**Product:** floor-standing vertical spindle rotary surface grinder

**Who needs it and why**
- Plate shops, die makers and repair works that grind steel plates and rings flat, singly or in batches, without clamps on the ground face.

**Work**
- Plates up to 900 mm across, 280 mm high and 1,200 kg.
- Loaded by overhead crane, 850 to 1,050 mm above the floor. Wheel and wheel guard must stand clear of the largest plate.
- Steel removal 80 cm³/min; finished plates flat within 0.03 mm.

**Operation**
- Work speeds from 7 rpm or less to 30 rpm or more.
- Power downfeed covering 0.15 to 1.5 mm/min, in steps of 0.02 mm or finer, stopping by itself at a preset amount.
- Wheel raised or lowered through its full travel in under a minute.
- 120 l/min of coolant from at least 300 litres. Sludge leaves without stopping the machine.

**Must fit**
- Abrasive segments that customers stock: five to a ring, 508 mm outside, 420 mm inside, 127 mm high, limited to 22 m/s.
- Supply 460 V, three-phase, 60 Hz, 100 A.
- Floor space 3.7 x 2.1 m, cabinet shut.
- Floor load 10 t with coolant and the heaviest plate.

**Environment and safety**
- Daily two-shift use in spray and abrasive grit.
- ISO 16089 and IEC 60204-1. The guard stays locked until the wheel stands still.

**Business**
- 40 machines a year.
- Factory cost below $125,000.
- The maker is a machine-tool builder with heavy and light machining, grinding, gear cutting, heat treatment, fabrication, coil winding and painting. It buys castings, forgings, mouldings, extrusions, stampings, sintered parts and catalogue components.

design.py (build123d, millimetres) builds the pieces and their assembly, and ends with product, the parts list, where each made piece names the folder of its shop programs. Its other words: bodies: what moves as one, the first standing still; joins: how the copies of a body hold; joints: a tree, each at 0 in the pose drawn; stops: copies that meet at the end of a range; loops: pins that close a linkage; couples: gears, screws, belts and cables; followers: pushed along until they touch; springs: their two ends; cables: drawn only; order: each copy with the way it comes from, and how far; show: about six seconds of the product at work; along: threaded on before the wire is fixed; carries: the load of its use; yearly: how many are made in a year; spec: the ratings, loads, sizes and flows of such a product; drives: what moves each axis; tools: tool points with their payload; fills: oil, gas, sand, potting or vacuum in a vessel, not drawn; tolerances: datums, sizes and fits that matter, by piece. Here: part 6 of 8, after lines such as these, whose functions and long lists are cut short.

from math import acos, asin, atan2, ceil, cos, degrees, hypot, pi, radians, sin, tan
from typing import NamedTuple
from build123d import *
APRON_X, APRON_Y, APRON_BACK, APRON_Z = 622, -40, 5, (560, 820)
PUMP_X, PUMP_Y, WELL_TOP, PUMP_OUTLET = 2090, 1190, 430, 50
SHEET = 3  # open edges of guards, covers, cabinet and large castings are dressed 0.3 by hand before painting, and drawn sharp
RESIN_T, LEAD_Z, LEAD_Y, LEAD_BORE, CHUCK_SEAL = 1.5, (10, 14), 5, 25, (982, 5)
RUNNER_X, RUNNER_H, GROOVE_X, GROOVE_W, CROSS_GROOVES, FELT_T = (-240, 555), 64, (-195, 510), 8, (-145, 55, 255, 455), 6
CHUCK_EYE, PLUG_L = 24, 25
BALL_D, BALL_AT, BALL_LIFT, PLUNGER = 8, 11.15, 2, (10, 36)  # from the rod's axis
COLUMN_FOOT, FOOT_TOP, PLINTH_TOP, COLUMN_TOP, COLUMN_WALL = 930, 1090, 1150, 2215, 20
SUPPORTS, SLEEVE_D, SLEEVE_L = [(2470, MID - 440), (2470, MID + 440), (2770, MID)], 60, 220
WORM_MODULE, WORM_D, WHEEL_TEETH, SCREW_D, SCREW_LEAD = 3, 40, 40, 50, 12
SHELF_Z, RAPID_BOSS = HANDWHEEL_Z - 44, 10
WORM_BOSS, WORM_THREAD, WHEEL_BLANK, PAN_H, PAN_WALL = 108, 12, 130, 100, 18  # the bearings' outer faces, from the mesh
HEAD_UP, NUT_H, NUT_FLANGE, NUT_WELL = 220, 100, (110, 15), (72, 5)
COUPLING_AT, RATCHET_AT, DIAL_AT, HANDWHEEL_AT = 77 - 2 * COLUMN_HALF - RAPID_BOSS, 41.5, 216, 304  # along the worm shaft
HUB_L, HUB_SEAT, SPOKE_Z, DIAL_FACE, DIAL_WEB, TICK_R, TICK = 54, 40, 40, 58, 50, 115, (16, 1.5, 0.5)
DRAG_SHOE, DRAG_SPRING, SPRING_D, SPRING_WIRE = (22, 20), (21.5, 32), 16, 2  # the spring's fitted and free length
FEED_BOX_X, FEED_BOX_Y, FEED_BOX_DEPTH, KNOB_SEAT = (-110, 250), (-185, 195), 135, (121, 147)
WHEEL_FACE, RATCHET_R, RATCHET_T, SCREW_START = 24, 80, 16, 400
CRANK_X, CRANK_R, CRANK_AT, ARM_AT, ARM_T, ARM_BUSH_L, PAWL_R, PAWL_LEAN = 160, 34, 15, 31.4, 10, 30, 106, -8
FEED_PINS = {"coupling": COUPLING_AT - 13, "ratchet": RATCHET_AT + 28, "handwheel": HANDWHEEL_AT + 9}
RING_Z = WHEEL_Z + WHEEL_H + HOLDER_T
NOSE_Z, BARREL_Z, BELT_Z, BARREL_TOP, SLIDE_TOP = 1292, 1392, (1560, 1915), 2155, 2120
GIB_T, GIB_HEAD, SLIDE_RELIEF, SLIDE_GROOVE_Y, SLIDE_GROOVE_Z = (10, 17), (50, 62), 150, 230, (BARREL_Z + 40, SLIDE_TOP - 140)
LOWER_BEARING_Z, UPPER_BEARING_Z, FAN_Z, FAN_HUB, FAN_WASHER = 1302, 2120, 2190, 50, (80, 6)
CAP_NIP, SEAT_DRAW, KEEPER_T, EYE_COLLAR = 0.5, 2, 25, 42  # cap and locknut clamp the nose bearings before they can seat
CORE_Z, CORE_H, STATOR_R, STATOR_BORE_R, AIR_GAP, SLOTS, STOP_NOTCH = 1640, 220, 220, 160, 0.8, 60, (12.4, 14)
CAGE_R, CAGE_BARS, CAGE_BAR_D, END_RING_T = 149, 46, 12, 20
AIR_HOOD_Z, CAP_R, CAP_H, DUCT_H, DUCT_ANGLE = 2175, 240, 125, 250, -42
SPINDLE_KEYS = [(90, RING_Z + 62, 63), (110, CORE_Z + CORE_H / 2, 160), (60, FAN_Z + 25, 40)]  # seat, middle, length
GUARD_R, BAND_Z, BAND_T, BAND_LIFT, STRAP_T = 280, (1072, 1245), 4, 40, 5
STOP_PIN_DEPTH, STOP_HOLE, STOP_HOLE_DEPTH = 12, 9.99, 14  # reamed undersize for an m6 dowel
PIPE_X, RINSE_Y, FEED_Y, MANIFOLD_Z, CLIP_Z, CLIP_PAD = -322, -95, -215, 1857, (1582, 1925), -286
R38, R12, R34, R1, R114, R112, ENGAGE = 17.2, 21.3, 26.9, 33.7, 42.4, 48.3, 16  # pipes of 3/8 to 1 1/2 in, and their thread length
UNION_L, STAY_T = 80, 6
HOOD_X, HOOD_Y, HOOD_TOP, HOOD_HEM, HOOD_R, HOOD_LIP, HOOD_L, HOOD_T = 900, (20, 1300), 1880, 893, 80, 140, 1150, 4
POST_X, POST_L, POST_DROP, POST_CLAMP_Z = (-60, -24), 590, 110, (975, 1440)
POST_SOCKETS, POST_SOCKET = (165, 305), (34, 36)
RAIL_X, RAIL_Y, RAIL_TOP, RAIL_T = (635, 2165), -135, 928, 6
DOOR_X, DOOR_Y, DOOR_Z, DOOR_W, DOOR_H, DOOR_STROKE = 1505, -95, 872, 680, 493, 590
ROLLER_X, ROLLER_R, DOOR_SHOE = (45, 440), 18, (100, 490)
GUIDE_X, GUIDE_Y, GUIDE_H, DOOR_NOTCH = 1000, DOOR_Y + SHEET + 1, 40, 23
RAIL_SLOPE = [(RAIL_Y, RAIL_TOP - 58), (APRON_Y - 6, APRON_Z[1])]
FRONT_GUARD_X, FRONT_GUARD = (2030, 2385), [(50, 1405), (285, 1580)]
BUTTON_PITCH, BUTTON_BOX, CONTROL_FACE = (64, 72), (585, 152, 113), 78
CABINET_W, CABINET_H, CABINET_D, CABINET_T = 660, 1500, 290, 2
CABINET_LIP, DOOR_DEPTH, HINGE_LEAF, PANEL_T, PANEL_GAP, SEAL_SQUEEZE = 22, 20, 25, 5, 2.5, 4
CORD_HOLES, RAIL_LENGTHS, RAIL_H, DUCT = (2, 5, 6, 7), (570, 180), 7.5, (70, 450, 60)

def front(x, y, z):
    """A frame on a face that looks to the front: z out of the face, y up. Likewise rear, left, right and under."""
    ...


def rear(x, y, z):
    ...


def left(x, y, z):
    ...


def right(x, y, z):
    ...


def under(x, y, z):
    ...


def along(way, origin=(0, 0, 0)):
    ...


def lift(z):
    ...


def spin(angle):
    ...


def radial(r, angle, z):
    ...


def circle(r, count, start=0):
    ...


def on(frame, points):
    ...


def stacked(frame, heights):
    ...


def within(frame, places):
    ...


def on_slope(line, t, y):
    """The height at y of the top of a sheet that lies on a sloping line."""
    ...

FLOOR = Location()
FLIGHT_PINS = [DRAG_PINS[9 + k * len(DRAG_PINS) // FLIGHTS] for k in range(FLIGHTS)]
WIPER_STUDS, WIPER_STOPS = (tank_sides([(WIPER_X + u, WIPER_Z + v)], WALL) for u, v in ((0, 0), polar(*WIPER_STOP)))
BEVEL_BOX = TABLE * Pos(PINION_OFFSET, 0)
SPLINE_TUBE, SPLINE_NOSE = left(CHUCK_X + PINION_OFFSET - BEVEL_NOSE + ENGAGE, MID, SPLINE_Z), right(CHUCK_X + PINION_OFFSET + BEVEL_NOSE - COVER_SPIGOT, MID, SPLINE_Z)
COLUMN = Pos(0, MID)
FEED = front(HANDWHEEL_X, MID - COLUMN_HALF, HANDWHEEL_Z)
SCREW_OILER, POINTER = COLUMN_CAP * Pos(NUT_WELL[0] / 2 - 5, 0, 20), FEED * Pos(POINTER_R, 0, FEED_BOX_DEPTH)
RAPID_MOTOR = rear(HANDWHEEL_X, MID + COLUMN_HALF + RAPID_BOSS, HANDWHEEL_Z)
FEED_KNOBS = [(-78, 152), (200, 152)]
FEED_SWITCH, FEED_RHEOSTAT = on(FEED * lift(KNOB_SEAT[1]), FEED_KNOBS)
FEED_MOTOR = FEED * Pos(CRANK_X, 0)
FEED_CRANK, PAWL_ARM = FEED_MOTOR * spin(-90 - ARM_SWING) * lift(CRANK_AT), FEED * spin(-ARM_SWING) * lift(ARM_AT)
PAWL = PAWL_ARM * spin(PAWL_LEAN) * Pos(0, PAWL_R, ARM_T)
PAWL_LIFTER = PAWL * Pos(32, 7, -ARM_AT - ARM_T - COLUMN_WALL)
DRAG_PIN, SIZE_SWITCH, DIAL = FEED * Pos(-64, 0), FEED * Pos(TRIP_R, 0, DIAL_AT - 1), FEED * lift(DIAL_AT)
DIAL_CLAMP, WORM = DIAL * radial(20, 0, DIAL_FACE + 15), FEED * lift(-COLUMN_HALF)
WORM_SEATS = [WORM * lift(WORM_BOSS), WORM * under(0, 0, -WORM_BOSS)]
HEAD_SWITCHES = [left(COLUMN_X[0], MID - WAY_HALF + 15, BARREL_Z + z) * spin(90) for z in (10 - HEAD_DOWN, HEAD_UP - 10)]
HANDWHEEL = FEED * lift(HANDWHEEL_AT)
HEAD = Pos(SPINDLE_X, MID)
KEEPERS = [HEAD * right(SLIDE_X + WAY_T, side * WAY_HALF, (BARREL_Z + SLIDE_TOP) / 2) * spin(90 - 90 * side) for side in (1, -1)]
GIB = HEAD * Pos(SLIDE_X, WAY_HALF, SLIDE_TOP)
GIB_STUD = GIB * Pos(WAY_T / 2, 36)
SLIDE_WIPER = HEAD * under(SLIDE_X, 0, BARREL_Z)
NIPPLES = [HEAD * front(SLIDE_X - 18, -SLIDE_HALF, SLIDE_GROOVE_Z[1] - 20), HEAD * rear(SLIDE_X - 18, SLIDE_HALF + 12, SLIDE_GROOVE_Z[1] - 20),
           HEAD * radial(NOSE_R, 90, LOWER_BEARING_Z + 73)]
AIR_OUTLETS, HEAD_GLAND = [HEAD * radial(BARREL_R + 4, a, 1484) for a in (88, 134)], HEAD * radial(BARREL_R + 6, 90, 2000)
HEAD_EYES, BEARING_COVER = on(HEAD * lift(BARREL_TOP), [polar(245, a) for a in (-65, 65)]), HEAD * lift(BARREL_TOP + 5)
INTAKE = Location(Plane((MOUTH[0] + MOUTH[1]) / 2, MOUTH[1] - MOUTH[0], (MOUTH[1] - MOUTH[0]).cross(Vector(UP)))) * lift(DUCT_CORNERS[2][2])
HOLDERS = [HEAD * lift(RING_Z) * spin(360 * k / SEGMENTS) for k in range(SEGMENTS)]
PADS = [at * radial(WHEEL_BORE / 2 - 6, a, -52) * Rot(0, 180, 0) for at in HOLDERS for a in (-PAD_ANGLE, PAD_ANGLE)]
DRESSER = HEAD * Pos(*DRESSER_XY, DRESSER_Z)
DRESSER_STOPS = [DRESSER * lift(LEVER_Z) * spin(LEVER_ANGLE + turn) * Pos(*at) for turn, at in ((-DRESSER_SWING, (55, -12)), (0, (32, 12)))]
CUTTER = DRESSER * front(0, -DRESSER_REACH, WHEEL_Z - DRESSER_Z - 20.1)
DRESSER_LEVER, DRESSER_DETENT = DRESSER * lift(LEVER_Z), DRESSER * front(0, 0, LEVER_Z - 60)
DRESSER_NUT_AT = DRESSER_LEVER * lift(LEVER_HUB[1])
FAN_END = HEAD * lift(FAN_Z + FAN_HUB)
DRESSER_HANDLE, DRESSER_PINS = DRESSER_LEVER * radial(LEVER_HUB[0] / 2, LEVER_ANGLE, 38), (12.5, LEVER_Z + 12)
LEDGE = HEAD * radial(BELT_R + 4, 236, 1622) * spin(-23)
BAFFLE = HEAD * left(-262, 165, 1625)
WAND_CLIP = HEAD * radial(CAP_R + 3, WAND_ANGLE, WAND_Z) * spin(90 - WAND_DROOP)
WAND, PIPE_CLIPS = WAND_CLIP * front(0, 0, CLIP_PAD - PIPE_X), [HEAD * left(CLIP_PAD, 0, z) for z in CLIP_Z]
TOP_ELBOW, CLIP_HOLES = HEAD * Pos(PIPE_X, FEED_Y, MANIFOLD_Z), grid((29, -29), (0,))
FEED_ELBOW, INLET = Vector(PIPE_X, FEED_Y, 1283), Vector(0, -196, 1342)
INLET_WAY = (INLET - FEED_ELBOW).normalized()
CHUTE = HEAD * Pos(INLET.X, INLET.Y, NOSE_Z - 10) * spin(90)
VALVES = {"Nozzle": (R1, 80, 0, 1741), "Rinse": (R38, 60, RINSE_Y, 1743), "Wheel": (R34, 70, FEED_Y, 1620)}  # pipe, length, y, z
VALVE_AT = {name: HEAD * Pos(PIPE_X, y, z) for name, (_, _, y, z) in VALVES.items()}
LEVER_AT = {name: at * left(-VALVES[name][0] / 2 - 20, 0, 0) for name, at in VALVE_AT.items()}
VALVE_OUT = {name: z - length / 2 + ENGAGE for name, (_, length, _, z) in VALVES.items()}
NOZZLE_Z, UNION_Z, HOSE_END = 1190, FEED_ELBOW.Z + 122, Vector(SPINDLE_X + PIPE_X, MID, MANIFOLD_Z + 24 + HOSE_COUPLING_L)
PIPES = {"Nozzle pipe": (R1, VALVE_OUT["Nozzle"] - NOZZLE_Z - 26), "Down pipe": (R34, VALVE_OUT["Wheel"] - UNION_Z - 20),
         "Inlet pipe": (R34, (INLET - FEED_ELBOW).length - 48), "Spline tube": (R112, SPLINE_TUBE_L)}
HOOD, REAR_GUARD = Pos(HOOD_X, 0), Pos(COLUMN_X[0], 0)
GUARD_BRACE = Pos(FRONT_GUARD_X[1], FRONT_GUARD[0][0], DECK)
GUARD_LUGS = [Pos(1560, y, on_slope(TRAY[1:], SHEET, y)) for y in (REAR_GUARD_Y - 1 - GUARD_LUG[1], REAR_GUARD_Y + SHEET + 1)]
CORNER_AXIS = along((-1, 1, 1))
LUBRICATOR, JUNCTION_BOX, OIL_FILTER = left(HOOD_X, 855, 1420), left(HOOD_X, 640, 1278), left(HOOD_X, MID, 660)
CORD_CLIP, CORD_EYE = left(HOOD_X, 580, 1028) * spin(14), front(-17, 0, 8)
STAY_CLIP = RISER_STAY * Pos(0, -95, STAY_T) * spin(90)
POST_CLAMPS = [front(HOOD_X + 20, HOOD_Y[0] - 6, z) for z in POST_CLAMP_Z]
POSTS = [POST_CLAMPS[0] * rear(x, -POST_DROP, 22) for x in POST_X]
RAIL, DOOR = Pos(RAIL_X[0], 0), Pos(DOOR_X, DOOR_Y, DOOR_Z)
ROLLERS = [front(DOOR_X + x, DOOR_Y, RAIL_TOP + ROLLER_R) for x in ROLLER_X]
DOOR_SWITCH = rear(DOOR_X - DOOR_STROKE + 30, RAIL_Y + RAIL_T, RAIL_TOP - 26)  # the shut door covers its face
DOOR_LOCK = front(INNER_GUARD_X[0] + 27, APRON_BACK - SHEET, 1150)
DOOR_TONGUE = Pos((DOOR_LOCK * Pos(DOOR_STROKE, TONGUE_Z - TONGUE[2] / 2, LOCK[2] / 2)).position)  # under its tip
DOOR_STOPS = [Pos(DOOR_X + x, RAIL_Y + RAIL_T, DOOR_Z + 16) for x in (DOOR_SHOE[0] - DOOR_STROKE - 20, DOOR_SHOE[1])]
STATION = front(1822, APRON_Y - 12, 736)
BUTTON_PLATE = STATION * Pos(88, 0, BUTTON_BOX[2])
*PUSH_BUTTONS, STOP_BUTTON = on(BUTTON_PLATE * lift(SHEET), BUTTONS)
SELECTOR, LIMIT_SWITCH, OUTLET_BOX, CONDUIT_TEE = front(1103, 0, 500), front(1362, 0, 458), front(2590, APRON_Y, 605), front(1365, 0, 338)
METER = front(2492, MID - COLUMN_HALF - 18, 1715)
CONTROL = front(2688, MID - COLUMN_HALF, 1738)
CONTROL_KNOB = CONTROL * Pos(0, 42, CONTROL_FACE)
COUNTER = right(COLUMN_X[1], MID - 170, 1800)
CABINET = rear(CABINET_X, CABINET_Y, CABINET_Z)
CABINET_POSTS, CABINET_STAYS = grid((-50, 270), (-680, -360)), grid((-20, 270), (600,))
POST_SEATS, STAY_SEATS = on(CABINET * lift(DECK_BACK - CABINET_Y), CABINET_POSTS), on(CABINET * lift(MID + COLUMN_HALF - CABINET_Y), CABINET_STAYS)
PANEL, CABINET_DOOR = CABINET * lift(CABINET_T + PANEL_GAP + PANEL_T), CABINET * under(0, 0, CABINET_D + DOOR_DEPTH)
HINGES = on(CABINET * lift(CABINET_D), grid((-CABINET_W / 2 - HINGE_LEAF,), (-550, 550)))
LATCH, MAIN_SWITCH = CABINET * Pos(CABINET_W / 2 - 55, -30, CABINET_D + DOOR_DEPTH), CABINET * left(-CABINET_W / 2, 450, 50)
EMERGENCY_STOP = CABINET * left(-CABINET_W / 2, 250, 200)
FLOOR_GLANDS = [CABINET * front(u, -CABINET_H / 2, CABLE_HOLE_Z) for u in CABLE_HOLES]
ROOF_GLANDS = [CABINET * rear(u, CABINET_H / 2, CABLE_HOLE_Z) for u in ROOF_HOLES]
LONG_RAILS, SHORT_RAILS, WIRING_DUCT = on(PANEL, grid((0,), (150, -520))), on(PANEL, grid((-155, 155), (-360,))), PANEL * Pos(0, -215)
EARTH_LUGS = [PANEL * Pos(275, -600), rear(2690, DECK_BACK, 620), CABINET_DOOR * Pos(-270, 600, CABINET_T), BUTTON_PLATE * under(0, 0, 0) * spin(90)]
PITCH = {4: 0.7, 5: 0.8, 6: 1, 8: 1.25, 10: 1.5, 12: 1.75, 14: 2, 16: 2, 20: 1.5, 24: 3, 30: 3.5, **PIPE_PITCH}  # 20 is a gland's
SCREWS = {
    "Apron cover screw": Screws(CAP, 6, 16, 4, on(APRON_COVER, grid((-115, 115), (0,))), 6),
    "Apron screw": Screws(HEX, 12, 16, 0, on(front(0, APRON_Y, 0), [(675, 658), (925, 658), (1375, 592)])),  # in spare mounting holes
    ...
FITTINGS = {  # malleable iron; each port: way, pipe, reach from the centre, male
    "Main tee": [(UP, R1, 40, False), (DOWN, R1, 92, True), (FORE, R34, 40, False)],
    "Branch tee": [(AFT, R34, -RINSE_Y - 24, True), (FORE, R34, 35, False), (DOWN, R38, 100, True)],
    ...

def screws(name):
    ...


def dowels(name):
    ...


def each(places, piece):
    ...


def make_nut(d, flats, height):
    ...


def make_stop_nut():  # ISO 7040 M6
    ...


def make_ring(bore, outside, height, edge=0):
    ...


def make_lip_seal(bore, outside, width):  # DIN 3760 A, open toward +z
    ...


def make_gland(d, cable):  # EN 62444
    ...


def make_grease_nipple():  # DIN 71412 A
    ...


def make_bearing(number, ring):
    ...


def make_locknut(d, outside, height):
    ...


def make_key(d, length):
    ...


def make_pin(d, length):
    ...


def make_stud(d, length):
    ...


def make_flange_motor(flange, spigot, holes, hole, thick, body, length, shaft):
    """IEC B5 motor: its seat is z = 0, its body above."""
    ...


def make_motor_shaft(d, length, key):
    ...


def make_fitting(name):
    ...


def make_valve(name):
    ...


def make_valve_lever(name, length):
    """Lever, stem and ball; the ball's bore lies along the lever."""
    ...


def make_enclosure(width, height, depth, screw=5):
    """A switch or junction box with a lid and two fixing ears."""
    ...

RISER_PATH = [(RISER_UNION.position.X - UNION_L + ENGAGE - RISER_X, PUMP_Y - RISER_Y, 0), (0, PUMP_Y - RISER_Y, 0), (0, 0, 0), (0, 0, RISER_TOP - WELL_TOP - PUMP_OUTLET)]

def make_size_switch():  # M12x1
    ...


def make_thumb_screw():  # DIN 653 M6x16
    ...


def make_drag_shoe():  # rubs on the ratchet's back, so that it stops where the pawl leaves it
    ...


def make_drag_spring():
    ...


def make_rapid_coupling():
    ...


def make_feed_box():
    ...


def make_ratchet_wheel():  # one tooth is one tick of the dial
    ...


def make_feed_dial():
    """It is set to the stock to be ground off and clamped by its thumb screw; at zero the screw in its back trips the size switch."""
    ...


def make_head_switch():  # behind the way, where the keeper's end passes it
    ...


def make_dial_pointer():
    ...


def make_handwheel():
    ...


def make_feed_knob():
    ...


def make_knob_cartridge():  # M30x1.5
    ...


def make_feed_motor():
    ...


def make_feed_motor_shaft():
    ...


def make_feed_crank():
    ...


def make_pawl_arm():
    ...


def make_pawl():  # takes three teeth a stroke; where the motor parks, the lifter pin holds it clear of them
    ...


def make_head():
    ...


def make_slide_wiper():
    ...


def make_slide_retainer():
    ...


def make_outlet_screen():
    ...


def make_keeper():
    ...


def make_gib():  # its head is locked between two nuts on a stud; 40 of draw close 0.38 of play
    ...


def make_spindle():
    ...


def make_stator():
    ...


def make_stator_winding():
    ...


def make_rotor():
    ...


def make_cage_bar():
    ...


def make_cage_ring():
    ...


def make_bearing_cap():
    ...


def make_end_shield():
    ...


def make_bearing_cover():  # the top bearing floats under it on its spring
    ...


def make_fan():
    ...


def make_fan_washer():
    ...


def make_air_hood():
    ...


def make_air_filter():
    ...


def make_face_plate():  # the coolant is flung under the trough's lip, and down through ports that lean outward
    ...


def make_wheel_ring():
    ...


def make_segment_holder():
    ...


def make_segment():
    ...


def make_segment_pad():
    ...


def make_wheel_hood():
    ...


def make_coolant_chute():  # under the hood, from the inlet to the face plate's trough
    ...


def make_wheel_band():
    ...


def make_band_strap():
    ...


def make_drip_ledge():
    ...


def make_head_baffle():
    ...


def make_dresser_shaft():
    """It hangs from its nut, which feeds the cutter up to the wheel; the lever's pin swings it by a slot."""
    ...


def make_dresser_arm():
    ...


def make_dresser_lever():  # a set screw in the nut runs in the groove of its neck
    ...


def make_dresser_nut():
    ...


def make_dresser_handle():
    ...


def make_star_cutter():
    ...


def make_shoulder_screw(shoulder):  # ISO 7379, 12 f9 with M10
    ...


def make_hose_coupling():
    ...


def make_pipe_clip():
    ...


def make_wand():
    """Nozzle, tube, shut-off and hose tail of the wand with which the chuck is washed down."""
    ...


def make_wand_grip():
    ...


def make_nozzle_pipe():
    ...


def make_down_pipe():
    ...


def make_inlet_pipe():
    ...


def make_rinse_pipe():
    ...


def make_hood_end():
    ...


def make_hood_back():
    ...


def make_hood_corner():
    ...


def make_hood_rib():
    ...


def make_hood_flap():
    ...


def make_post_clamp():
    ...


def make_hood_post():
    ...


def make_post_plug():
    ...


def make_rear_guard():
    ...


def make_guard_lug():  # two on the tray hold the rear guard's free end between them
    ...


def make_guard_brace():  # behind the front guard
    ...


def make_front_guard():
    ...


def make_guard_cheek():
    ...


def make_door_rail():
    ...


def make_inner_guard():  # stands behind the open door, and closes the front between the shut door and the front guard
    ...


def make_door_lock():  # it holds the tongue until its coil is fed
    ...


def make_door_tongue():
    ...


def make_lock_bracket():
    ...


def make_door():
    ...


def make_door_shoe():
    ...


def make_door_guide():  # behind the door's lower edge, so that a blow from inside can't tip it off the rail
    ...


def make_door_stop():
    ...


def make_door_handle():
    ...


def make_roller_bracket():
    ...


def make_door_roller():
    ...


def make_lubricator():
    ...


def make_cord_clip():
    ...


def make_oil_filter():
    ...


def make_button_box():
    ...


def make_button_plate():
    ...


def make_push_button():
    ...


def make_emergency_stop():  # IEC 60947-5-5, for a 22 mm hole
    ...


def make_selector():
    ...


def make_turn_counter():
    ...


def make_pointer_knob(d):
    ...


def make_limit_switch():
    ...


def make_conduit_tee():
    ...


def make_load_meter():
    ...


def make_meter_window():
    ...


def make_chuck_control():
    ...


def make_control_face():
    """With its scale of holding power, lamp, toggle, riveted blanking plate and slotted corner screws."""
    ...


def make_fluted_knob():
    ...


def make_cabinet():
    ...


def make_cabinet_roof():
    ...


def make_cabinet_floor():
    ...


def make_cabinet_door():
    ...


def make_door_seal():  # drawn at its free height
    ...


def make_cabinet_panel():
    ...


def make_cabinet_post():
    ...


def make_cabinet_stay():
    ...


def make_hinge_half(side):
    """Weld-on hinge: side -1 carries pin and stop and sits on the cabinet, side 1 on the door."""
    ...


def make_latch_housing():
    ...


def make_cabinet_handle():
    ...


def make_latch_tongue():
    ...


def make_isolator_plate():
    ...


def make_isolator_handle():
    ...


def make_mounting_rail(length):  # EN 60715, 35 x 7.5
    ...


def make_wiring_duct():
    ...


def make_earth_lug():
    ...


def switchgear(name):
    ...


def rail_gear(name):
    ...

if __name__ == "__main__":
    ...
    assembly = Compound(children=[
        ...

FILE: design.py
        *each([FEED * right(-20, 0, z) for z in FEED_PINS.values()], make_pin(6, 40)),  # Cross pin
        FEED * under(0, 0, COUPLING_AT) * make_rapid_coupling(),  # Rapid coupling-1
        RAPID_MOTOR * make_flange_motor(200, 130, 165, 12, 10, 178, 320, 24),  # Rapid motor-1
        RAPID_MOTOR * spin(180) * make_motor_shaft(24, 50, 32),  # Rapid motor shaft-1
        RAPID_MOTOR * spin(180) * Pos(-0.5, 0, -30) * make_key(25, 32),  # Short key-2
        FEED * make_feed_box(),  # Feed box-1
        FEED * lift(DIAL_AT - 21) * make_ring(20.06, 26.04, 20),  # Feed box bush-1
        FEED_SWITCH * make_knob_cartridge(),  # Feed switch-1
        FEED_SWITCH * make_feed_knob(),  # Feed switch knob-1
        FEED_RHEOSTAT * make_knob_cartridge(),  # Feed rheostat-1
        FEED_RHEOSTAT * make_feed_knob(),  # Feed rheostat knob-1
        FEED_MOTOR * make_feed_motor(),  # Feed motor-1
        FEED_CRANK * make_feed_motor_shaft(),  # Feed motor shaft-1
        FEED_CRANK * make_feed_crank(),  # Feed crank-1
        FEED_CRANK * Pos(CRANK_R, 0) * make_pin(10, 26),  # Crank pin-1
        PAWL_ARM * make_pawl_arm(),  # Pawl arm-1
        PAWL_ARM * lift(ARM_T - ARM_BUSH_L) * make_ring(20.06, 26.04, ARM_BUSH_L),  # Pawl arm bush-1
        *each([*WIPER_STUDS, PAWL], make_shoulder_screw(16)),  # Pivot stud
        PAWL * make_pawl(),  # Pawl-1
        PAWL_LIFTER * make_pin(10, 80),  # Pawl lifter-1
        *each(HEAD_SWITCHES, make_head_switch()),  # Head switch
        FEED * lift(RATCHET_AT) * make_ratchet_wheel(),  # Ratchet wheel-1
        DRAG_PIN * make_drag_spring(),  # Drag spring-1
        DRAG_PIN * lift(DRAG_SPRING[0]) * make_drag_shoe(),  # Drag shoe-1
        DIAL * make_feed_dial(),  # Feed dial-1
        DIAL_CLAMP * make_thumb_screw(),  # Thumb screw-1
        SIZE_SWITCH * make_size_switch(),  # Size switch-1
        POINTER * make_dial_pointer(),  # Dial pointer-1
        HANDWHEEL * make_handwheel(),  # Handwheel-1
        HANDWHEEL * lift(HUB_L) * make_ring(6.6, 22, 2),  # Handwheel washer-1
        HEAD * make_head(),  # Head-1
        *each(KEEPERS, make_keeper()),  # Keeper
        GIB * make_gib(),  # Gib-1
        GIB_STUD * lift(80) * make_stud(10, 100),  # Gib stud-1
        *each(stacked(GIB_STUD, (GIB_HEAD[0] - 8.4, GIB_HEAD[1])), make_nut(10, 16, 8.4)),  # Gib nut
        SLIDE_WIPER * make_slide_wiper(),  # Slide wiper-1
        SLIDE_WIPER * lift(FELT_T) * make_slide_retainer(),  # Slide retainer-1
        *each([*NIPPLES, SCREW_OILER], make_grease_nipple()),  # Grease nipple
        *each(AIR_OUTLETS, make_outlet_screen()),  # Outlet screen
        HEAD * under(0, 0, BARREL_Z + 35) * make_lip_seal(120, 150, 12),  # Grease seal-1
        HEAD * under(0, 0, NOSE_Z - 3) * make_lip_seal(125, 150, 12),  # Nose seal-1
        HEAD * lift(UPPER_BEARING_Z - 6) * make_ring(128, 139, 6),  # Preload spring-1
        BEARING_COVER * make_bearing_cover(),  # Bearing cover-1
        HEAD * lift(RING_Z) * make_spindle(),  # Spindle-1
        *each(stacked(HEAD, (LOWER_BEARING_Z, LOWER_BEARING_Z + 34)), make_bearing("7220", "inner")),  # Nose bearing inner
        *each(stacked(HEAD, (LOWER_BEARING_Z, LOWER_BEARING_Z + 34)), make_bearing("7220", "outer")),  # Nose bearing outer
        HEAD * lift(UPPER_BEARING_Z) * make_bearing("6216", "inner"),  # Top bearing inner-1
        HEAD * lift(UPPER_BEARING_Z) * make_bearing("6216", "outer"),  # Top bearing outer-1
        HEAD * lift(UPPER_BEARING_Z + 26) * make_locknut(80, 105, 15),  # Top locknut-1
        HEAD * lift(CORE_Z + CORE_H) * make_locknut(105, 140, 18),  # Rotor locknut-1
        HEAD * lift(RING_Z + 5) * make_locknut(85, 110, 18),  # Nose locknut-1
        HEAD * lift(SPINDLE_KEYS[0][1]) * make_key(*SPINDLE_KEYS[0][::2]),  # Face plate key-1
        HEAD * lift(SPINDLE_KEYS[1][1]) * make_key(*SPINDLE_KEYS[1][::2]),  # Rotor key-1
        HEAD * lift(SPINDLE_KEYS[2][1]) * make_key(*SPINDLE_KEYS[2][::2]),  # Fan key-1
        HEAD * lift(CORE_Z) * make_stator(),  # Stator-1
        HEAD * lift(CORE_Z) * make_stator_winding(),  # Stator winding-1
        HEAD * lift(CORE_Z) * make_rotor(),  # Rotor-1
        *each(on(HEAD * lift(CORE_Z - END_RING_T), circle(CAGE_R, CAGE_BARS)), make_cage_bar()),  # Cage bar
        *each(stacked(HEAD, (CORE_Z - END_RING_T, CORE_Z + CORE_H)), make_cage_ring()),  # Cage ring
        HEAD * lift(NOSE_Z) * make_bearing_cap(),  # Bearing cap-1
        HEAD * lift(BARREL_TOP) * make_end_shield(),  # End shield-1
        HEAD * lift(FAN_Z) * make_fan(),  # Fan-1
        FAN_END * make_fan_washer(),  # Fan washer-1
        HEAD * lift(AIR_HOOD_Z) * make_air_hood(),  # Air hood-1
        HEAD * lift(AIR_HOOD_Z) * INTAKE * make_air_filter(),  # Air filter-1
        HEAD * lift(RING_Z) * make_face_plate(),  # Face plate-1
        HEAD * lift(RING_Z) * make_wheel_ring(),  # Wheel ring-1
        *each(HOLDERS, make_segment_holder()),  # Segment holder
        *each(HOLDERS, make_segment()),  # Segment
        *each(PADS, make_segment_pad()),  # Segment pad
        HEAD * lift(NOSE_Z) * make_wheel_hood(),  # Wheel hood-1
        CHUTE * make_coolant_chute(),  # Coolant chute-1
        HEAD * lift(BAND_Z[0]) * make_wheel_band(),  # Wheel band-1
        HEAD * lift(BAND_Z[0] + 72) * spin(243) * make_band_strap(),  # Band strap-1
        LEDGE * make_drip_ledge(),  # Drip ledge-1
        BAFFLE * make_head_baffle(),  # Head baffle-1

        *each([at * lift(-STOP_PIN_DEPTH) for at in DRESSER_STOPS], make_pin(10.015, 60)),  # Dresser stop
        DRESSER * make_dresser_shaft(),  # Dresser shaft-1
        DRESSER * make_dresser_arm(),  # Dresser arm-1
        DRESSER_LEVER * make_dresser_lever(),  # Dresser lever-1
        DRESSER_NUT_AT * make_dresser_nut(),  # Dresser nut-1
        DRESSER_HANDLE * make_dresser_handle(),  # Dresser handle-1
        DRESSER * right(-25, 0, DRESSER_PINS[0]) * make_pin(6, 50),  # Arm pin-1
        DRESSER * right(-20, 0, DRESSER_PINS[1]) * make_pin(6, 40),  # Cross pin-4
        FEED_CRANK * rear(0, -20, 7.5) * make_pin(6, 40),  # Cross pin-5
        CUTTER * make_star_cutter(),  # Star cutter-1
        CUTTER * lift(-12.2) * make_shoulder_screw(24.4),  # Cutter stud-1
        HEAD * Pos(PIPE_X, 0, MANIFOLD_Z + 24) * make_hose_coupling(),  # Hose coupling-1
        HEAD * Pos(PIPE_X, 0, MANIFOLD_Z) * make_fitting("Main tee"),  # Main tee-1
        HEAD * Pos(PIPE_X, RINSE_Y, MANIFOLD_Z) * make_fitting("Branch tee"),  # Branch tee-1
        TOP_ELBOW * make_fitting("Top elbow"),  # Top elbow-1
        HEAD * Pos(PIPE_X, FEED_Y, UNION_Z) * make_fitting("Union"),  # Union-1
        HEAD * Pos(FEED_ELBOW) * make_fitting("Bottom elbow"),  # Bottom elbow-1
        HEAD * Pos(INLET) * make_fitting("Inlet elbow"),  # Inlet elbow-1
        HEAD * Pos(PIPE_X, 0, NOZZLE_Z) * make_fitting("Nozzle"),  # Nozzle-1
        VALVE_AT["Nozzle"] * make_valve("Nozzle"),  # Nozzle valve-1
        VALVE_AT["Rinse"] * make_valve("Rinse"),  # Rinse valve-1
        VALVE_AT["Wheel"] * make_valve("Wheel"),  # Wheel valve-1
        LEVER_AT["Nozzle"] * make_valve_lever("Nozzle", 130),  # Nozzle valve lever-1
        LEVER_AT["Rinse"] * spin(-90) * make_valve_lever("Rinse", 70),  # Rinse valve lever-1
        LEVER_AT["Wheel"] * spin(-15) * make_valve_lever("Wheel", 120),  # Wheel valve lever-1
        HEAD * under(PIPE_X, 0, VALVE_OUT["Nozzle"]) * make_nozzle_pipe(),  # Nozzle pipe-1
        HEAD * Pos(PIPE_X, RINSE_Y, VALVE_OUT["Rinse"]) * make_rinse_pipe(),  # Rinse pipe-1
        HEAD * under(PIPE_X, FEED_Y, VALVE_OUT["Wheel"]) * make_down_pipe(),  # Down pipe-1
        HEAD * along(INLET_WAY, FEED_ELBOW) * lift(24) * make_inlet_pipe(),  # Inlet pipe-1
        *each([*PIPE_CLIPS, WAND_CLIP], make_pipe_clip()),  # Pipe clip
        WAND * make_wand(),  # Wand-1
        WAND * make_wand_grip(),  # Wand grip-1
        HOOD * make_hood_end(),  # Hood end-1
        HOOD * make_hood_back(),  # Hood back-1
        HOOD * Pos(HOOD_R, HOOD_Y[1] - HOOD_R, HOOD_TOP - HOOD_R) * CORNER_AXIS * make_hood_corner(),  # Hood corner-1
        HOOD * make_hood_rib(),  # Hood rib-1
        HOOD * make_hood_flap(),  # Hood flap-1
        *each(POST_CLAMPS, make_post_clamp()),  # Post clamp
        *each(POSTS, make_hood_post()),  # Hood post
        *each([at * lift(POST_L) for at in POSTS], make_post_plug()),  # Post plug
        *each([p for at in POSTS for p in stacked(at, POST_SOCKETS)], make_ring(R34 + 0.1, *POST_SOCKET, edge=1)),  # Post socket
        *each([CORD_CLIP, STAY_CLIP], make_cord_clip()),  # Cord clip
        LUBRICATOR * make_lubricator(),  # Lubricator-1
        *each([at * under(0, 0, 0) for at in SCREWS["Lubricator screw"].places], make_stop_nut()),  # Lubricator nut
        JUNCTION_BOX * make_enclosure(100, 64, 55, 4),  # Junction box-1
        OIL_FILTER * make_oil_filter(),  # Oil filter-1
        REAR_GUARD * make_rear_guard(),  # Rear guard-1
        Pos(FRONT_GUARD_X[0], 0) * make_front_guard(),  # Front guard-1
        Pos(FRONT_GUARD_X[0], 0) * make_guard_cheek(),  # Guard cheek-1
        GUARD_BRACE * make_guard_brace(),  # Guard brace-1
        *each(GUARD_LUGS, make_guard_lug()),  # Guard lug
        RAIL * make_door_rail(),  # Door rail-1
        lift(APRON_Z[1] + RAIL_T) * make_inner_guard(),  # Inner guard-1
        Pos(GUIDE_X, GUIDE_Y, on_slope(RAIL_SLOPE, RAIL_T, GUIDE_Y)) * make_door_guide(),  # Door guide-1
        *each(DOOR_STOPS, make_door_stop()),  # Door stop
        DOOR_SWITCH * make_enclosure(26, 36, 31),  # Door switch-1
        DOOR_LOCK * make_door_lock(),  # Door lock-1
        DOOR_TONGUE * make_door_tongue(),  # Door tongue-1
        DOOR_TONGUE * make_lock_bracket(),  # Lock bracket-1
        DOOR * make_door(),  # Door-1
        Pos(DOOR_X + DOOR_SHOE[0], RAIL_Y + RAIL_T + 0.2, DOOR_Z + 18) * make_door_shoe(),  # Door shoe-1
        DOOR * Pos(235, 0, 128) * make_door_handle(),  # Door handle-1
        *each(ROLLERS, make_roller_bracket()),  # Roller bracket
        *each([at * lift(25) for at in ROLLERS], make_shoulder_screw(20)),  # Roller stud
        ROLLERS[0] * make_door_roller(),  # Door roller-1
        ROLLERS[1] * make_door_roller(),  # Door roller-2
        STATION * make_button_box(),  # Button box-1
        BUTTON_PLATE * make_button_plate(),  # Button plate-1
        *each(PUSH_BUTTONS, make_push_button()),  # Push button
        STOP_BUTTON * make_push_button(),  # Stop button-1
        SELECTOR * make_selector(),  # Selector-1
        SELECTOR * lift(66) * make_pointer_knob(30),  # Selector knob-1
        LIMIT_SWITCH * make_limit_switch(),  # Limit switch-1
        OUTLET_BOX * make_enclosure(100, 96, 42),  # Outlet box-1
        CONDUIT_TEE * make_conduit_tee(),  # Conduit tee-1
        METER * make_load_meter(),  # Load meter-1
        METER * lift(34) * make_meter_window(),  # Meter window-1
        CONTROL * make_chuck_control(),  # Chuck control-1
        CONTROL * lift(CONTROL_FACE) * make_control_face(),  # Control face-1
        CONTROL_KNOB * make_fluted_knob(),  # Control knob-1
        COUNTER * make_turn_counter(),  # Turn counter-1
        CABINET * make_cabinet(),  # Cabinet-1
        CABINET * make_cabinet_roof(),  # Cabinet roof-1
        CABINET * make_cabinet_floor(),  # Cabinet floor-1
        *each([at for k, at in enumerate(FLOOR_GLANDS) if k not in CORD_HOLES], make_gland(25, 18)),  # Conduit gland
        *each([FLOOR_GLANDS[k] for k in CORD_HOLES], make_gland(25, 14)),  # Cord gland
        *each([at * lift(-CABINET_T - 6) for at in FLOOR_GLANDS], make_nut(25, 30, 6)),  # Gland nut
        *each([*ROOF_GLANDS, HEAD_GLAND], make_gland(40, 32)),  # Power gland
        *each([at * lift(-CABINET_T - 6) for at in ROOF_GLANDS], make_nut(40, 46, 6)),  # Power gland nut
        *each(on(CABINET * lift(CABINET_T), CABINET_POSTS + CABINET_STAYS), make_ring(13, 24, PANEL_GAP)),  # Panel washer
        PANEL * make_cabinet_panel(),  # Cabinet panel-1
        *each(on(CABINET, CABINET_POSTS), make_cabinet_post()),  # Cabinet post
        *each(on(CABINET, CABINET_STAYS), make_cabinet_stay()),  # Cabinet stay
        CABINET_DOOR * make_cabinet_door(),  # Cabinet door-1
        *each(HINGES, make_hinge_half(-1)),  # Hinge pin half
        *each(HINGES, make_hinge_half(1)),  # Hinge socket half
        LATCH * make_cabinet_handle(),  # Cabinet handle-1
        LATCH * make_latch_housing(),  # Latch housing-1
        LATCH * make_latch_tongue(),  # Latch tongue-1
        CABINET_DOOR * make_door_seal(),  # Door seal-1
        EARTH_LUGS[2] * lift(-CABINET_T) * make_pin(6, 12),  # Earth stud-1
        EARTH_LUGS[2] * lift(2) * make_nut(6, 10, 5.2),  # Earth nut-1
        EARTH_LUGS[0] * lift(-PANEL_T) * make_pin(6, 12),  # Earth stud-2
        EARTH_LUGS[0] * lift(2) * make_nut(6, 10, 5.2),  # Earth nut-2
        EARTH_LUGS[3] * lift(-SHEET) * make_pin(6, 12),  # Earth stud-3
        EARTH_LUGS[3] * lift(2) * make_nut(6, 10, 5.2),  # Earth nut-3
        MAIN_SWITCH * lift(-105) * make_pin(10, 125),  # Isolator shaft-1
        MAIN_SWITCH * make_isolator_plate(),  # Isolator plate-1
        MAIN_SWITCH * lift(-CABINET_T - 6) * make_nut(22, 27, 6),  # Panel nut-1
        MAIN_SWITCH * make_isolator_handle(),  # Isolator handle-1
        EMERGENCY_STOP * make_emergency_stop(),  # Emergency stop-1
        EMERGENCY_STOP * make_ring(22, 60, 1),  # Emergency stop disc-1
        EMERGENCY_STOP * lift(-CABINET_T - 6) * make_nut(22, 27, 6),  # Panel nut-2
        *each(EARTH_LUGS, make_earth_lug()),  # Earth lug
        *switchgear("Isolator"),  # Isolator
        *switchgear("Fuse block"),  # Fuse block
        *switchgear("Spindle starter"),  # Spindle starter
        *switchgear("Current transformer"),  # Current transformer
        *switchgear("Spindle brake"),  # Spindle brake
        *switchgear("Transformer"),  # Transformer
        *switchgear("Rectifier"),  # Rectifier
        *each(LONG_RAILS, make_mounting_rail(RAIL_LENGTHS[0])),  # Long rail
        *each(SHORT_RAILS, make_mounting_rail(RAIL_LENGTHS[1])),  # Short rail
        WIRING_DUCT * make_wiring_duct(),  # Wiring duct-1
        *rail_gear("Motor starter"),  # Motor starter
        *rail_gear("Clutch relay"),  # Clutch relay
        *rail_gear("Terminal strip"),  # Terminal strip
        *rail_gear("Transformer breaker"),  # Transformer breaker
        *rail_gear("Control breaker"),  # Control breaker
        *rail_gear("Safety relay"),  # Safety relay
        *rail_gear("Current relay"),  # Current relay
        *rail_gear("Feed controller"),  # Feed controller
        *dowels("Chuck dowel"),  # Chuck dowel
        *dowels("Gear case dowel"),  # Gear case dowel
        *dowels("Gear lid dowel"),  # Gear lid dowel
        *screws("Mounting screw"),  # Mounting screw
        *screws("Apron screw"),  # Apron screw
        *screws("Sheet screw"),  # Sheet screw
        *screws("Stop bracket screw"),  # Stop bracket screw
        *screws("Stop screw"),  # Stop screw
        *screws("Rail screw"),  # Rail screw
        *screws("Foot screw"),  # Foot screw
        *screws("Plate screw"),  # Plate screw
        *screws("Flange bearing bolt"),  # Flange bearing bolt
        *screws("Tail bearing screw"),  # Tail bearing screw
        *screws("Insert screw"),  # Insert screw
        *screws("Set screw"),  # Set screw
        *screws("Tension block screw"),  # Tension block screw
        *screws("Switch screw"),  # Switch screw
        *screws("Wiper screw"),  # Wiper screw
        *screws("Flight screw"),  # Flight screw
        *screws("Box screw"),  # Box screw
        *screws("Cap screw"),  # Cap screw
        *screws("Tension screw"),  # Tension screw
        *screws("Gear lid screw"),  # Gear lid screw
        *screws("Column bolt"),  # Column bolt
        *screws("Housing screw"),  # Housing screw
        *screws("Feed motor screw"),  # Feed motor screw
        *screws("Feed nut screw"),  # Feed nut screw
        *screws("Keeper screw"),  # Keeper screw
        *screws("Screen screw"),  # Screen screw
        *screws("Bearing cap screw"),  # Bearing cap screw
        *screws("Air hood screw"),  # Air hood screw
        *screws("Holder screw"),  # Holder screw
        *screws("Band screw"),  # Band screw
        *screws("Clip screw"),  # Clip screw
        *screws("Flap screw"),  # Flap screw
        *screws("Small screw"),  # Small screw
        *screws("Meter screw"),  # Meter screw
        *screws("Switchgear screw"),  # Switchgear screw
        *screws("Mounting rail screw"),  # Mounting rail screw
    ])

# ---------------------------------------------------------------- product
GJL, IRON, MILD, C45, CRMO, BRONZE, ALLOY = "cast iron GJL-300", "cast iron", "mild steel S235", "steel C45", "alloy steel 42CrMo4", "bronze CuSn12", "aluminium A356"
CASE_STEEL, NBR = "case-hardening steel 16MnCr5", "rubber NBR"
GREEN, BRIGHT_GREEN, DULL_GREEN, GRIME, WORN = "#3f8f7c paint", "#45ada0 paint", "#4a7f68 paint", "#45453f paint", "#8a7d6c paint"
GREY, PIPE, DARK, STEEL, ORANGE = "#7c8280 paint", "#635c54 paint", "blackened steel", "steel", "#d99a52 plastic"
PUMP_UNIT = "immersion coolant pump with motor 460 V 0.75 kW, 150 l/min"
CONVEYOR_UNIT = "worm gear motor 460 V 0.12 kW, 4 rpm, 110 N m"
TRAVERSE_UNIT = "worm gear motor 460 V 0.55 kW, 11.6 rpm, 200 N m"
BEVEL_UNIT = "bevel gearbox 3:1, 600 N m, with sliding spline shaft"
CHUCK_UNIT = "motor IEC 112M B5 460 V 2.2 kW, 1160 rpm"
FEED_UNIT = "self-parking DC gear motor 90 V 90 W, 7 to 135 rpm, 5 N m"
RAPID_UNIT = "brake motor IEC 90S B5 460 V 1.1 kW, 1700 rpm, spring brake 10 N m"
CLUTCH_UNIT = "housed electromagnetic tooth clutch 24 V 15 W, 40 N m, with bearings and flexible hubs, bores 20"
LOCK_UNIT = "guard-locking interlock switch with tongue, locked by its spring, coil 115 V 8 W"
ISOLATOR_UNIT = "isolator 3 x 100 A 600 V with lockable side handle"
PLUNGER_UNIT = "spring ball plunger M12, sealed, 25 to 50 N"
CONTROL_UNIT = "chuck control and demagnetiser station 110 V 8 A"
WAND_UNIT = "wash-down wand with shut-off and grip, for 8 mm hose"
STOP_UNIT = "emergency stop button 22 mm, latching, 2 NC, 115 V 6 A, with backing disc"
LATCH_UNIT = "key-locking quarter-turn cabinet latch with handle, tongue and clamp nut"


def made(material, finish, **more):
    return {"material": material, "finish": finish, **more}


def bought(name, finish, grams, **more):
    return {"bought": name, "finish": finish, "grams": grams, **more}


def thread(male, d, start, end, at=FLOOR):
    pitch = {**PITCH, 22: 1.5, 25: 1.5, 30: 1.5, 40: 1.5, SCREW_D: SCREW_LEAD, SLEEVE_D: 2, 80: 2, 85: 2, 105: 2}[d]
    return {"male": male, "d": d, "pitch": pitch, "from": (at * lift(start)).position, "to": (at * lift(end)).position}


def fitting(piece, name, grams):
    return bought(name, PIPE, grams, threads=[thread(male, d, reach - ENGAGE, reach, along(way)) for way, d, reach, male in FITTINGS[piece]])


def valve_threads(name):
    d, length = VALVES[name][:2]
    return [thread(False, d, z, z + ENGAGE) for z in (-length / 2, length / 2 - ENGAGE)]


def pipe_threads(name):
    d, length = PIPES[name]
    return [thread(True, d, z, z + ENGAGE) for z in (0, length - ENGAGE)]


PIECES = {
    "Base": made(GJL, GREEN, inside=GRIME, threads=[thread(False, 16, -24, 0, at) for at in POST_SEATS]),
    "Levelling wedge": bought("levelling wedge 220 x 130, 50 kN", DARK, 7000),
    "Apron cover": made(MILD, GREEN),
    "End cover": made(MILD, GREEN),
    "Stop bracket": made(MILD, GREEN),
    "Table stop": made(C45, DARK),
    "Drip plate": made(MILD, WORN),
    "Rear tray": made(MILD, GRIME),
    "Front tray": made(MILD, GRIME),
    "Tray end": made(MILD, GREEN),
    "Oil cup": bought("elbow oil cup 3/4 in", GREEN, 600, threads=[thread(True, R34, -ENGAGE, 0)]),
    "Pump": bought(PUMP_UNIT, GREEN, 25300, threads=[thread(False, R114, 110 - ENGAGE, 110, left(0, 0, PUMP_OUTLET))]),
    "Pump rotor": bought(PUMP_UNIT, STEEL, 1200),
    "Strainer": made("stainless steel 304", "stainless steel"),
    "Tank plug": bought("drain plug 1 in with sealing ring", DARK, 160, threads=[thread(True, R1, -14, 0)]),
    "Table switch": bought("inductive limit switch 115 V 0.3 A, IP68", "black plastic", 70),
    "Riser": made(MILD, PIPE, threads=[thread(True, R114, 0, ENGAGE, left(*RISER_PATH[0])), thread(True, R114, -ENGAGE, 0, Pos(*RISER_PATH[-1]))]),
    "Riser coupling": bought("hose coupling 1 1/4 in", PIPE, 1800, threads=[thread(False, R114, -ENGAGE, 0)]),
    "Riser union": bought("union 1 1/4 in, male and female", PIPE, 900, threads=[thread(True, R114, -ENGAGE, 0), thread(False, R114, UNION_L - ENGAGE, UNION_L)]),
    "Riser stay": made(MILD, GREEN),
    "Head plate": made(MILD, GRIME),
    "Flange bearing": bought("flange bearing unit UCF 210", GRIME, 1700),
    "Flange bearing insert": bought("flange bearing unit UCF 210", STEEL, 490, threads=[thread(False, 8, 0, 6.5, radial(25, 90, 47))]),
    "Flange bearing nut": {"bought": "ISO4032 M14"},
    "Head shaft": made(C45, PIPE),
    "Conveyor key": bought("parallel key DIN 6885 14 x 9 x 40", STEEL, 37),
    "Drag sprocket": made(C45, GRIME),
    "Wiper cam": made(MILD, PIPE),
    "Tail shaft": made(C45, STEEL),
    "Tail bearing": made(IRON, GRIME),
    "Journal bush": bought("bronze bush 40 x 50 x 40", "bronze", 250),
    "Tail seal": bought("shaft seal DIN 3760 40 x 52 x 7", "black rubber", 12, material=NBR),
    "Tension block": made(MILD, DARK),
    "Tension nut": {"bought": "ISO4032 M12"},
    "Shear pin": bought("grooved pin ISO 8740 6 x 80, brass", "brass", 19),  # shears at 330 N m
    "Drag chain": bought("conveyor roller chain C2080, pitch 50.8, with 8 attachments", GRIME, 7900, threads=[thread(False, 6, -7, 0, at * front(0, -18, 0)) for at in FLIGHT_PINS]),
    "Flight": made(MILD, GRIME),
    "Return guide": made(MILD, GRIME),
    "Hold down shoe": made(MILD, GRIME),
    "Shoe bar": made(MILD, GRIME),
    "Shoe plate": made(MILD, GRIME),
    "Wiper arm": made(MILD, GRIME),
    "Wiper bar": made(MILD, PIPE),
    "Wiper blade": made(NBR, "black rubber"),
    "Chain guard": made(IRON, GREEN),
    "Chain guard lid": made(MILD, GREEN),
    "Large sprocket": bought("sprocket for chain 50, 30 teeth, bore 50", DARK, 2200),
    "Small sprocket": bought("sprocket for chain 50, 15 teeth, bore 25", DARK, 600),
    "Drive chain": bought("roller chain 50, 64 links", DARK, 1000),
    "Conveyor gearmotor": bought(CONVEYOR_UNIT, GREEN, 11000),
    "Conveyor motor shaft": bought(CONVEYOR_UNIT, STEEL, 500),
    "Short key": bought("parallel key DIN 6885 8 x 7 x 32", STEEL, 13),
    "Long key": bought("parallel key DIN 6885 8 x 7 x 70", STEEL, 30),
    "Traverse gearmotor": bought(TRAVERSE_UNIT, GREEN, 17000),
    "Traverse motor shaft": bought(TRAVERSE_UNIT, STEEL, 500),
    "Traverse pinion": made(C45, STEEL),
    "Traverse bush": bought("bronze bush 45 x 55 x 50", "bronze", 340),
    "Carriage": made(GJL, GRIME),
    "Rack": made(C45, STEEL),
    "Flat wiper": made("felt", "grey felt"),
    "Flat retainer": made(MILD, "zinc steel"),
    "Vee wiper": made("felt", "grey felt"),
    "Vee retainer": made(MILD, "zinc steel"),
    "Oil meter": bought("oil metering unit M8 for 4 mm tube", "brass", 15, threads=[thread(True, 8, -8, 0)]),
    "Way cover": made(MILD, GRIME),
    "Bevel seal": {"bought": "ORING 80x3", "material": NBR},
    "Chuck bearing seal": bought("shaft seal DIN 3760 100 x 130 x 12", "black rubber", 110, material=NBR),
    "Brush gland": bought("cable gland M20x1.5", "grey plastic", 14, threads=[thread(True, 20, -10, 0)]),
    "Chuck plug": bought("socket plug M24 x 25", "stainless steel", 70, threads=[thread(True, CHUCK_EYE, -PLUG_L, 0)]),
    "Chuck potting": made("cast epoxy", "brown plastic"),
    "Chuck seal": {"bought": "ORING {}x{}".format(*CHUCK_SEAL), "material": NBR},
    "Bevel box": bought(BEVEL_UNIT, GRIME, 14000, threads=[thread(False, R112, 0, ENGAGE, BEVEL_BOX.inverse() * SPLINE_TUBE)]),
    "Bevel output": bought(BEVEL_UNIT, STEEL, 2700),
    "Spline shaft": bought(BEVEL_UNIT, STEEL, 4600),
    "Spline tube": made(MILD, GRIME, threads=pipe_threads("Spline tube")),
    "Spline cap": bought("pipe cap 1 1/2 in", GRIME, 200, threads=[thread(False, R112, -ENGAGE, 0)]),
    "Spline cover": bought("telescopic spiral cover 80 x 94, closed 100, open 700", DARK, 1000),
    "Hub key": bought("parallel key DIN 6885 12 x 8 x 40", STEEL, 28),
    "Pinion key": bought("parallel key DIN 6885 14 x 9 x 100", STEEL, 96),
    "Chuck pinion": made(CASE_STEEL, STEEL),
    "Thrust ring": made(BRONZE, "bronze"),
    "Chuck bearing inner": {"bought": "BEARING 6220"},
    "Chuck bearing outer": {"bought": "BEARING 6220"},
    "Brush cover": made(MILD, GRIME),
    "Brush arm": made(MILD, GRIME),
    "Brush holder": bought("carbon brush holder 110 V 10 A, two poles and earth", "black plastic", 170),
    "Chuck carrier": made(GJL, GRIME),
    "Ring gear": made(C45, STEEL),
    "Slip ring sleeve": made("phenolic laminate", "brown plastic"),
    "Slip ring": made("copper", "copper"),
    "Chuck plate": made(MILD, STEEL),
    "Chuck body": made(MILD, STEEL),
    "Chuck skirt": made(MILD, STEEL),
    "Chuck winding": made("copper winding", "copper"),
    "Pole filling": made("cast epoxy", "#7d7468 plastic"),
    "Gear case": made(IRON, GREEN),
    "Gear lid": made(IRON, GREEN),
    "Output shaft": made(C45, STEEL),
    "Layshaft": made(C45, STEEL),
    "Input shaft": made(C45, STEEL),
    "Socket bearing inner": {"bought": "BEARING 6208"},
    "Socket bearing outer": {"bought": "BEARING 6208"},
    "Gear bearing inner": {"bought": "BEARING 6205"},
    "Gear bearing outer": {"bought": "BEARING 6205"},
    "Output key": bought("parallel key DIN 6885 10 x 8 x 110", STEEL, 68),
    "Layshaft key": bought("parallel key DIN 6885 8 x 7 x 18", STEEL, 7),
    "Long spacer": made(MILD, STEEL),
    "Short spacer": made(MILD, STEEL),
    "End spacer": made(MILD, STEEL),
    "Input bearing inner": {"bought": "BEARING 6204"},
    "Input bearing outer": {"bought": "BEARING 6204"},
    "Shaft seal": bought("shaft seal DIN 3760 40 x 62 x 7", "black rubber", 22, material=NBR),
    "Rod seal": bought("rod seal 12 x 22 x 6", "black rubber", 3, material=NBR),
    "Oil drain plug": bought("magnetic drain plug 1/2 in with sealing ring", DARK, 70, threads=[thread(True, R12, -14, 0)]),
    "Oil filler": bought("elbow filler and breather 1/2 in", "brass", 120, threads=[thread(True, R12, -14, 0)]),
    "Sight glass": bought("level sight glass G1/2 with sealing ring", "brass", 40, threads=[thread(True, R12, -14, 0)]),
    "Fork pin": {"bought": "ISO2338 4x28"},
    "Input key": bought("parallel key DIN 6885 8 x 7 x 180", STEEL, 78),
    "Low pinion": made(CASE_STEEL, STEEL),
    "High pinion": made(CASE_STEEL, STEEL),
    "Middle wheel": made(CASE_STEEL, STEEL),
    "Fast wheel": made(CASE_STEEL, STEEL),
    "Slow wheel": made(CASE_STEEL, STEEL),
    "Low wheel": made(CASE_STEEL, STEEL),
    "High wheel": made(CASE_STEEL, STEEL),
    "Middle pinion": made(CASE_STEEL, STEEL),
    "Fast pinion": made(CASE_STEEL, STEEL),
    "Slow pinion": made(CASE_STEEL, STEEL),
    "Fork collar": made(C45, STEEL),
    "Range fork": made(BRONZE, "bronze"),
    "Speed fork": made(BRONZE, "bronze"),
    "Range rod": made(C45, STEEL),
    "Speed rod": made(C45, STEEL),
    "Ball knob": bought("ball knob DIN 319 35 M10", "black plastic", 30, threads=[thread(False, 10, 0, 16)]),
    "Ball plunger": bought(PLUNGER_UNIT, DARK, 14, threads=[thread(True, 12, *PLUNGER)]),
    "Plunger ball": bought(PLUNGER_UNIT, STEEL, 2),
    "Chuck motor": bought(CHUCK_UNIT, GREEN, 34300),
    "Chuck motor shaft": bought(CHUCK_UNIT, STEEL, 660),
    "Chuck motor key": bought("parallel key DIN 6885 8 x 7 x 50", STEEL, 21),
    "Column": made(GJL, GREEN, threads=[thread(False, SLEEVE_D, COLUMN_FOOT, FOOT_TOP, at) for at in on(COLUMN.inverse(), SUPPORTS)]
                   + [thread(False, 16, -COLUMN_WALL, 0, at) for at in within(COLUMN, STAY_SEATS)]),
    "Column sleeve": made(C45, DARK, threads=[thread(True, SLEEVE_D, 0, SLEEVE_L - 28)]),
    "Sleeve locknut": bought("locknut KM12", DARK, 170, threads=[thread(False, SLEEVE_D, 0, 11)]),
    "Column cover": made(MILD, GREEN),
    "Column cap": made(MILD, GREEN),
    "Feed screw": made(C45, STEEL, threads=[thread(True, SCREW_D, SCREW_START, COLUMN_TOP - SHELF_Z - 2), thread(True, 40, -54, -40.1)]),
    "Feed nut": made(BRONZE, "bronze", threads=[thread(False, SCREW_D, -NUT_FLANGE[1], NUT_H - NUT_WELL[1])]),
    "Thrust bearing seat": bought("thrust ball bearing 51208", STEEL, 140),
    "Thrust bearing washer": bought("thrust ball bearing 51208", STEEL, 140),
    "Feed locknut": bought("locknut KMK 8 with locking insert", DARK, 110, threads=[thread(False, 40, 0, 11)]),
    "Worm wheel": made(BRONZE, "bronze"),
    "Worm": made(C45, STEEL, threads=[thread(True, 25, -SEAT_DRAW, WORM_THREAD, at) for at in within(WORM, WORM_SEATS)]),
    "Feed shaft": made(C45, STEEL),
    "Worm bearing inner": bought("angular contact ball bearing 7305, sealed", STEEL, 80),
    "Worm bearing outer": bought("angular contact ball bearing 7305, sealed", STEEL, 150),
    "Worm locknut": bought("locknut M25x1.5 with locking insert", DARK, 30, threads=[thread(False, 25, 0, 9)]),
    "Worm cover": made(MILD, "zinc steel"),
    "Feed clutch": bought(CLUTCH_UNIT, DARK, 1900),
    "Clutch rotor": bought(CLUTCH_UNIT, STEEL, 300),
    "Clutch armature": bought(CLUTCH_UNIT, STEEL, 350),
    "Clutch key": bought("parallel key DIN 6885 6 x 6 x 40", STEEL, 11),
    "Cross pin": {"bought": "ISO2338 6x40"},
    "Rapid coupling": made(C45, DARK),
    "Rapid motor": bought(RAPID_UNIT, GREEN, 14500),
    "Rapid motor shaft": bought(RAPID_UNIT, STEEL, 450),
    "Feed box": made(IRON, GREEN, threads=[thread(False, 30, *KNOB_SEAT, at) for at in on(FLOOR, FEED_KNOBS)]),
    "Feed switch": bought("rotary switch 115 V 6 A with knob", "black plastic", 80, threads=[thread(True, 30, -26, 0)]),
    "Feed switch knob": bought("rotary switch 115 V 6 A with knob", "aluminium", 240),
    "Feed rheostat": bought("potentiometer 5 kohm 2 W with knob", "black plastic", 80, threads=[thread(True, 30, -26, 0)]),
    "Feed rheostat knob": bought("potentiometer 5 kohm 2 W with knob", "aluminium", 240),
    "Feed motor": bought(FEED_UNIT, GREY, 3200),
    "Feed motor shaft": bought(FEED_UNIT, STEEL, 92),
    "Feed crank": made(C45, DARK),
    "Crank pin": {"bought": "ISO2338 10x26"},
    "Pawl arm": made(C45, DARK),
    "Pawl arm bush": bought("bronze bush 20 x 26 x 30", "bronze", 57),
    "Pivot stud": bought("shoulder screw ISO 7379 12 x 16", STEEL, 38, threads=[thread(True, 10, -16, 0)]),
    "Pawl": made(CRMO, STEEL),
    "Pawl lifter": {"bought": "ISO2338 10x80"},
    "Head switch": bought("inductive limit switch 115 V 0.3 A", "black plastic", 40),
    "Ratchet wheel": made(CRMO, STEEL),
    "Drag spring": made("spring steel", STEEL),
    "Drag shoe": made("brass C360", "brass"),
    "Feed dial": made(ALLOY, STEEL),
    "Thumb screw": bought("knurled screw DIN 653 M6x16 with brass tip", STEEL, 20, threads=[thread(True, 6, -10, 6)]),
    "Size switch": bought("inductive switch M12x1 with locknut, 115 V 0.2 A", "chrome", 40, threads=[{**thread(True, 12, -26, 0), "pitch": 1}]),
    "Dial pointer": made(MILD, "zinc steel"),
    "Handwheel": made(ALLOY, "polished aluminium"),
    "Handwheel washer": bought("washer ISO 7094 M6", "zinc steel", 5),
    "Cap bush": bought("bronze bush 30 x 36 x 20", "bronze", 55),
    "Feed box bush": bought("bronze bush 20 x 26 x 20", "bronze", 38),
    "Head": made(GJL, DULL_GREEN),
    "Keeper": made(IRON, GREEN),
    "Gib": made(IRON, STEEL),
    "Gib stud": {"bought": "ROD M10x100"},
    "Gib nut": {"bought": "ISO4032 M10"},
    "Slide wiper": made("felt", "grey felt"),
    "Slide retainer": made(MILD, "zinc steel"),
    "Grease nipple": bought("grease nipple DIN 71412 A M8", "zinc steel", 5, threads=[thread(True, 8, -6, 0)]),
    "Outlet screen": made(MILD, DULL_GREEN),
    "Grease seal": bought("shaft seal DIN 3760 120 x 150 x 12", "black rubber", 130, material=NBR),
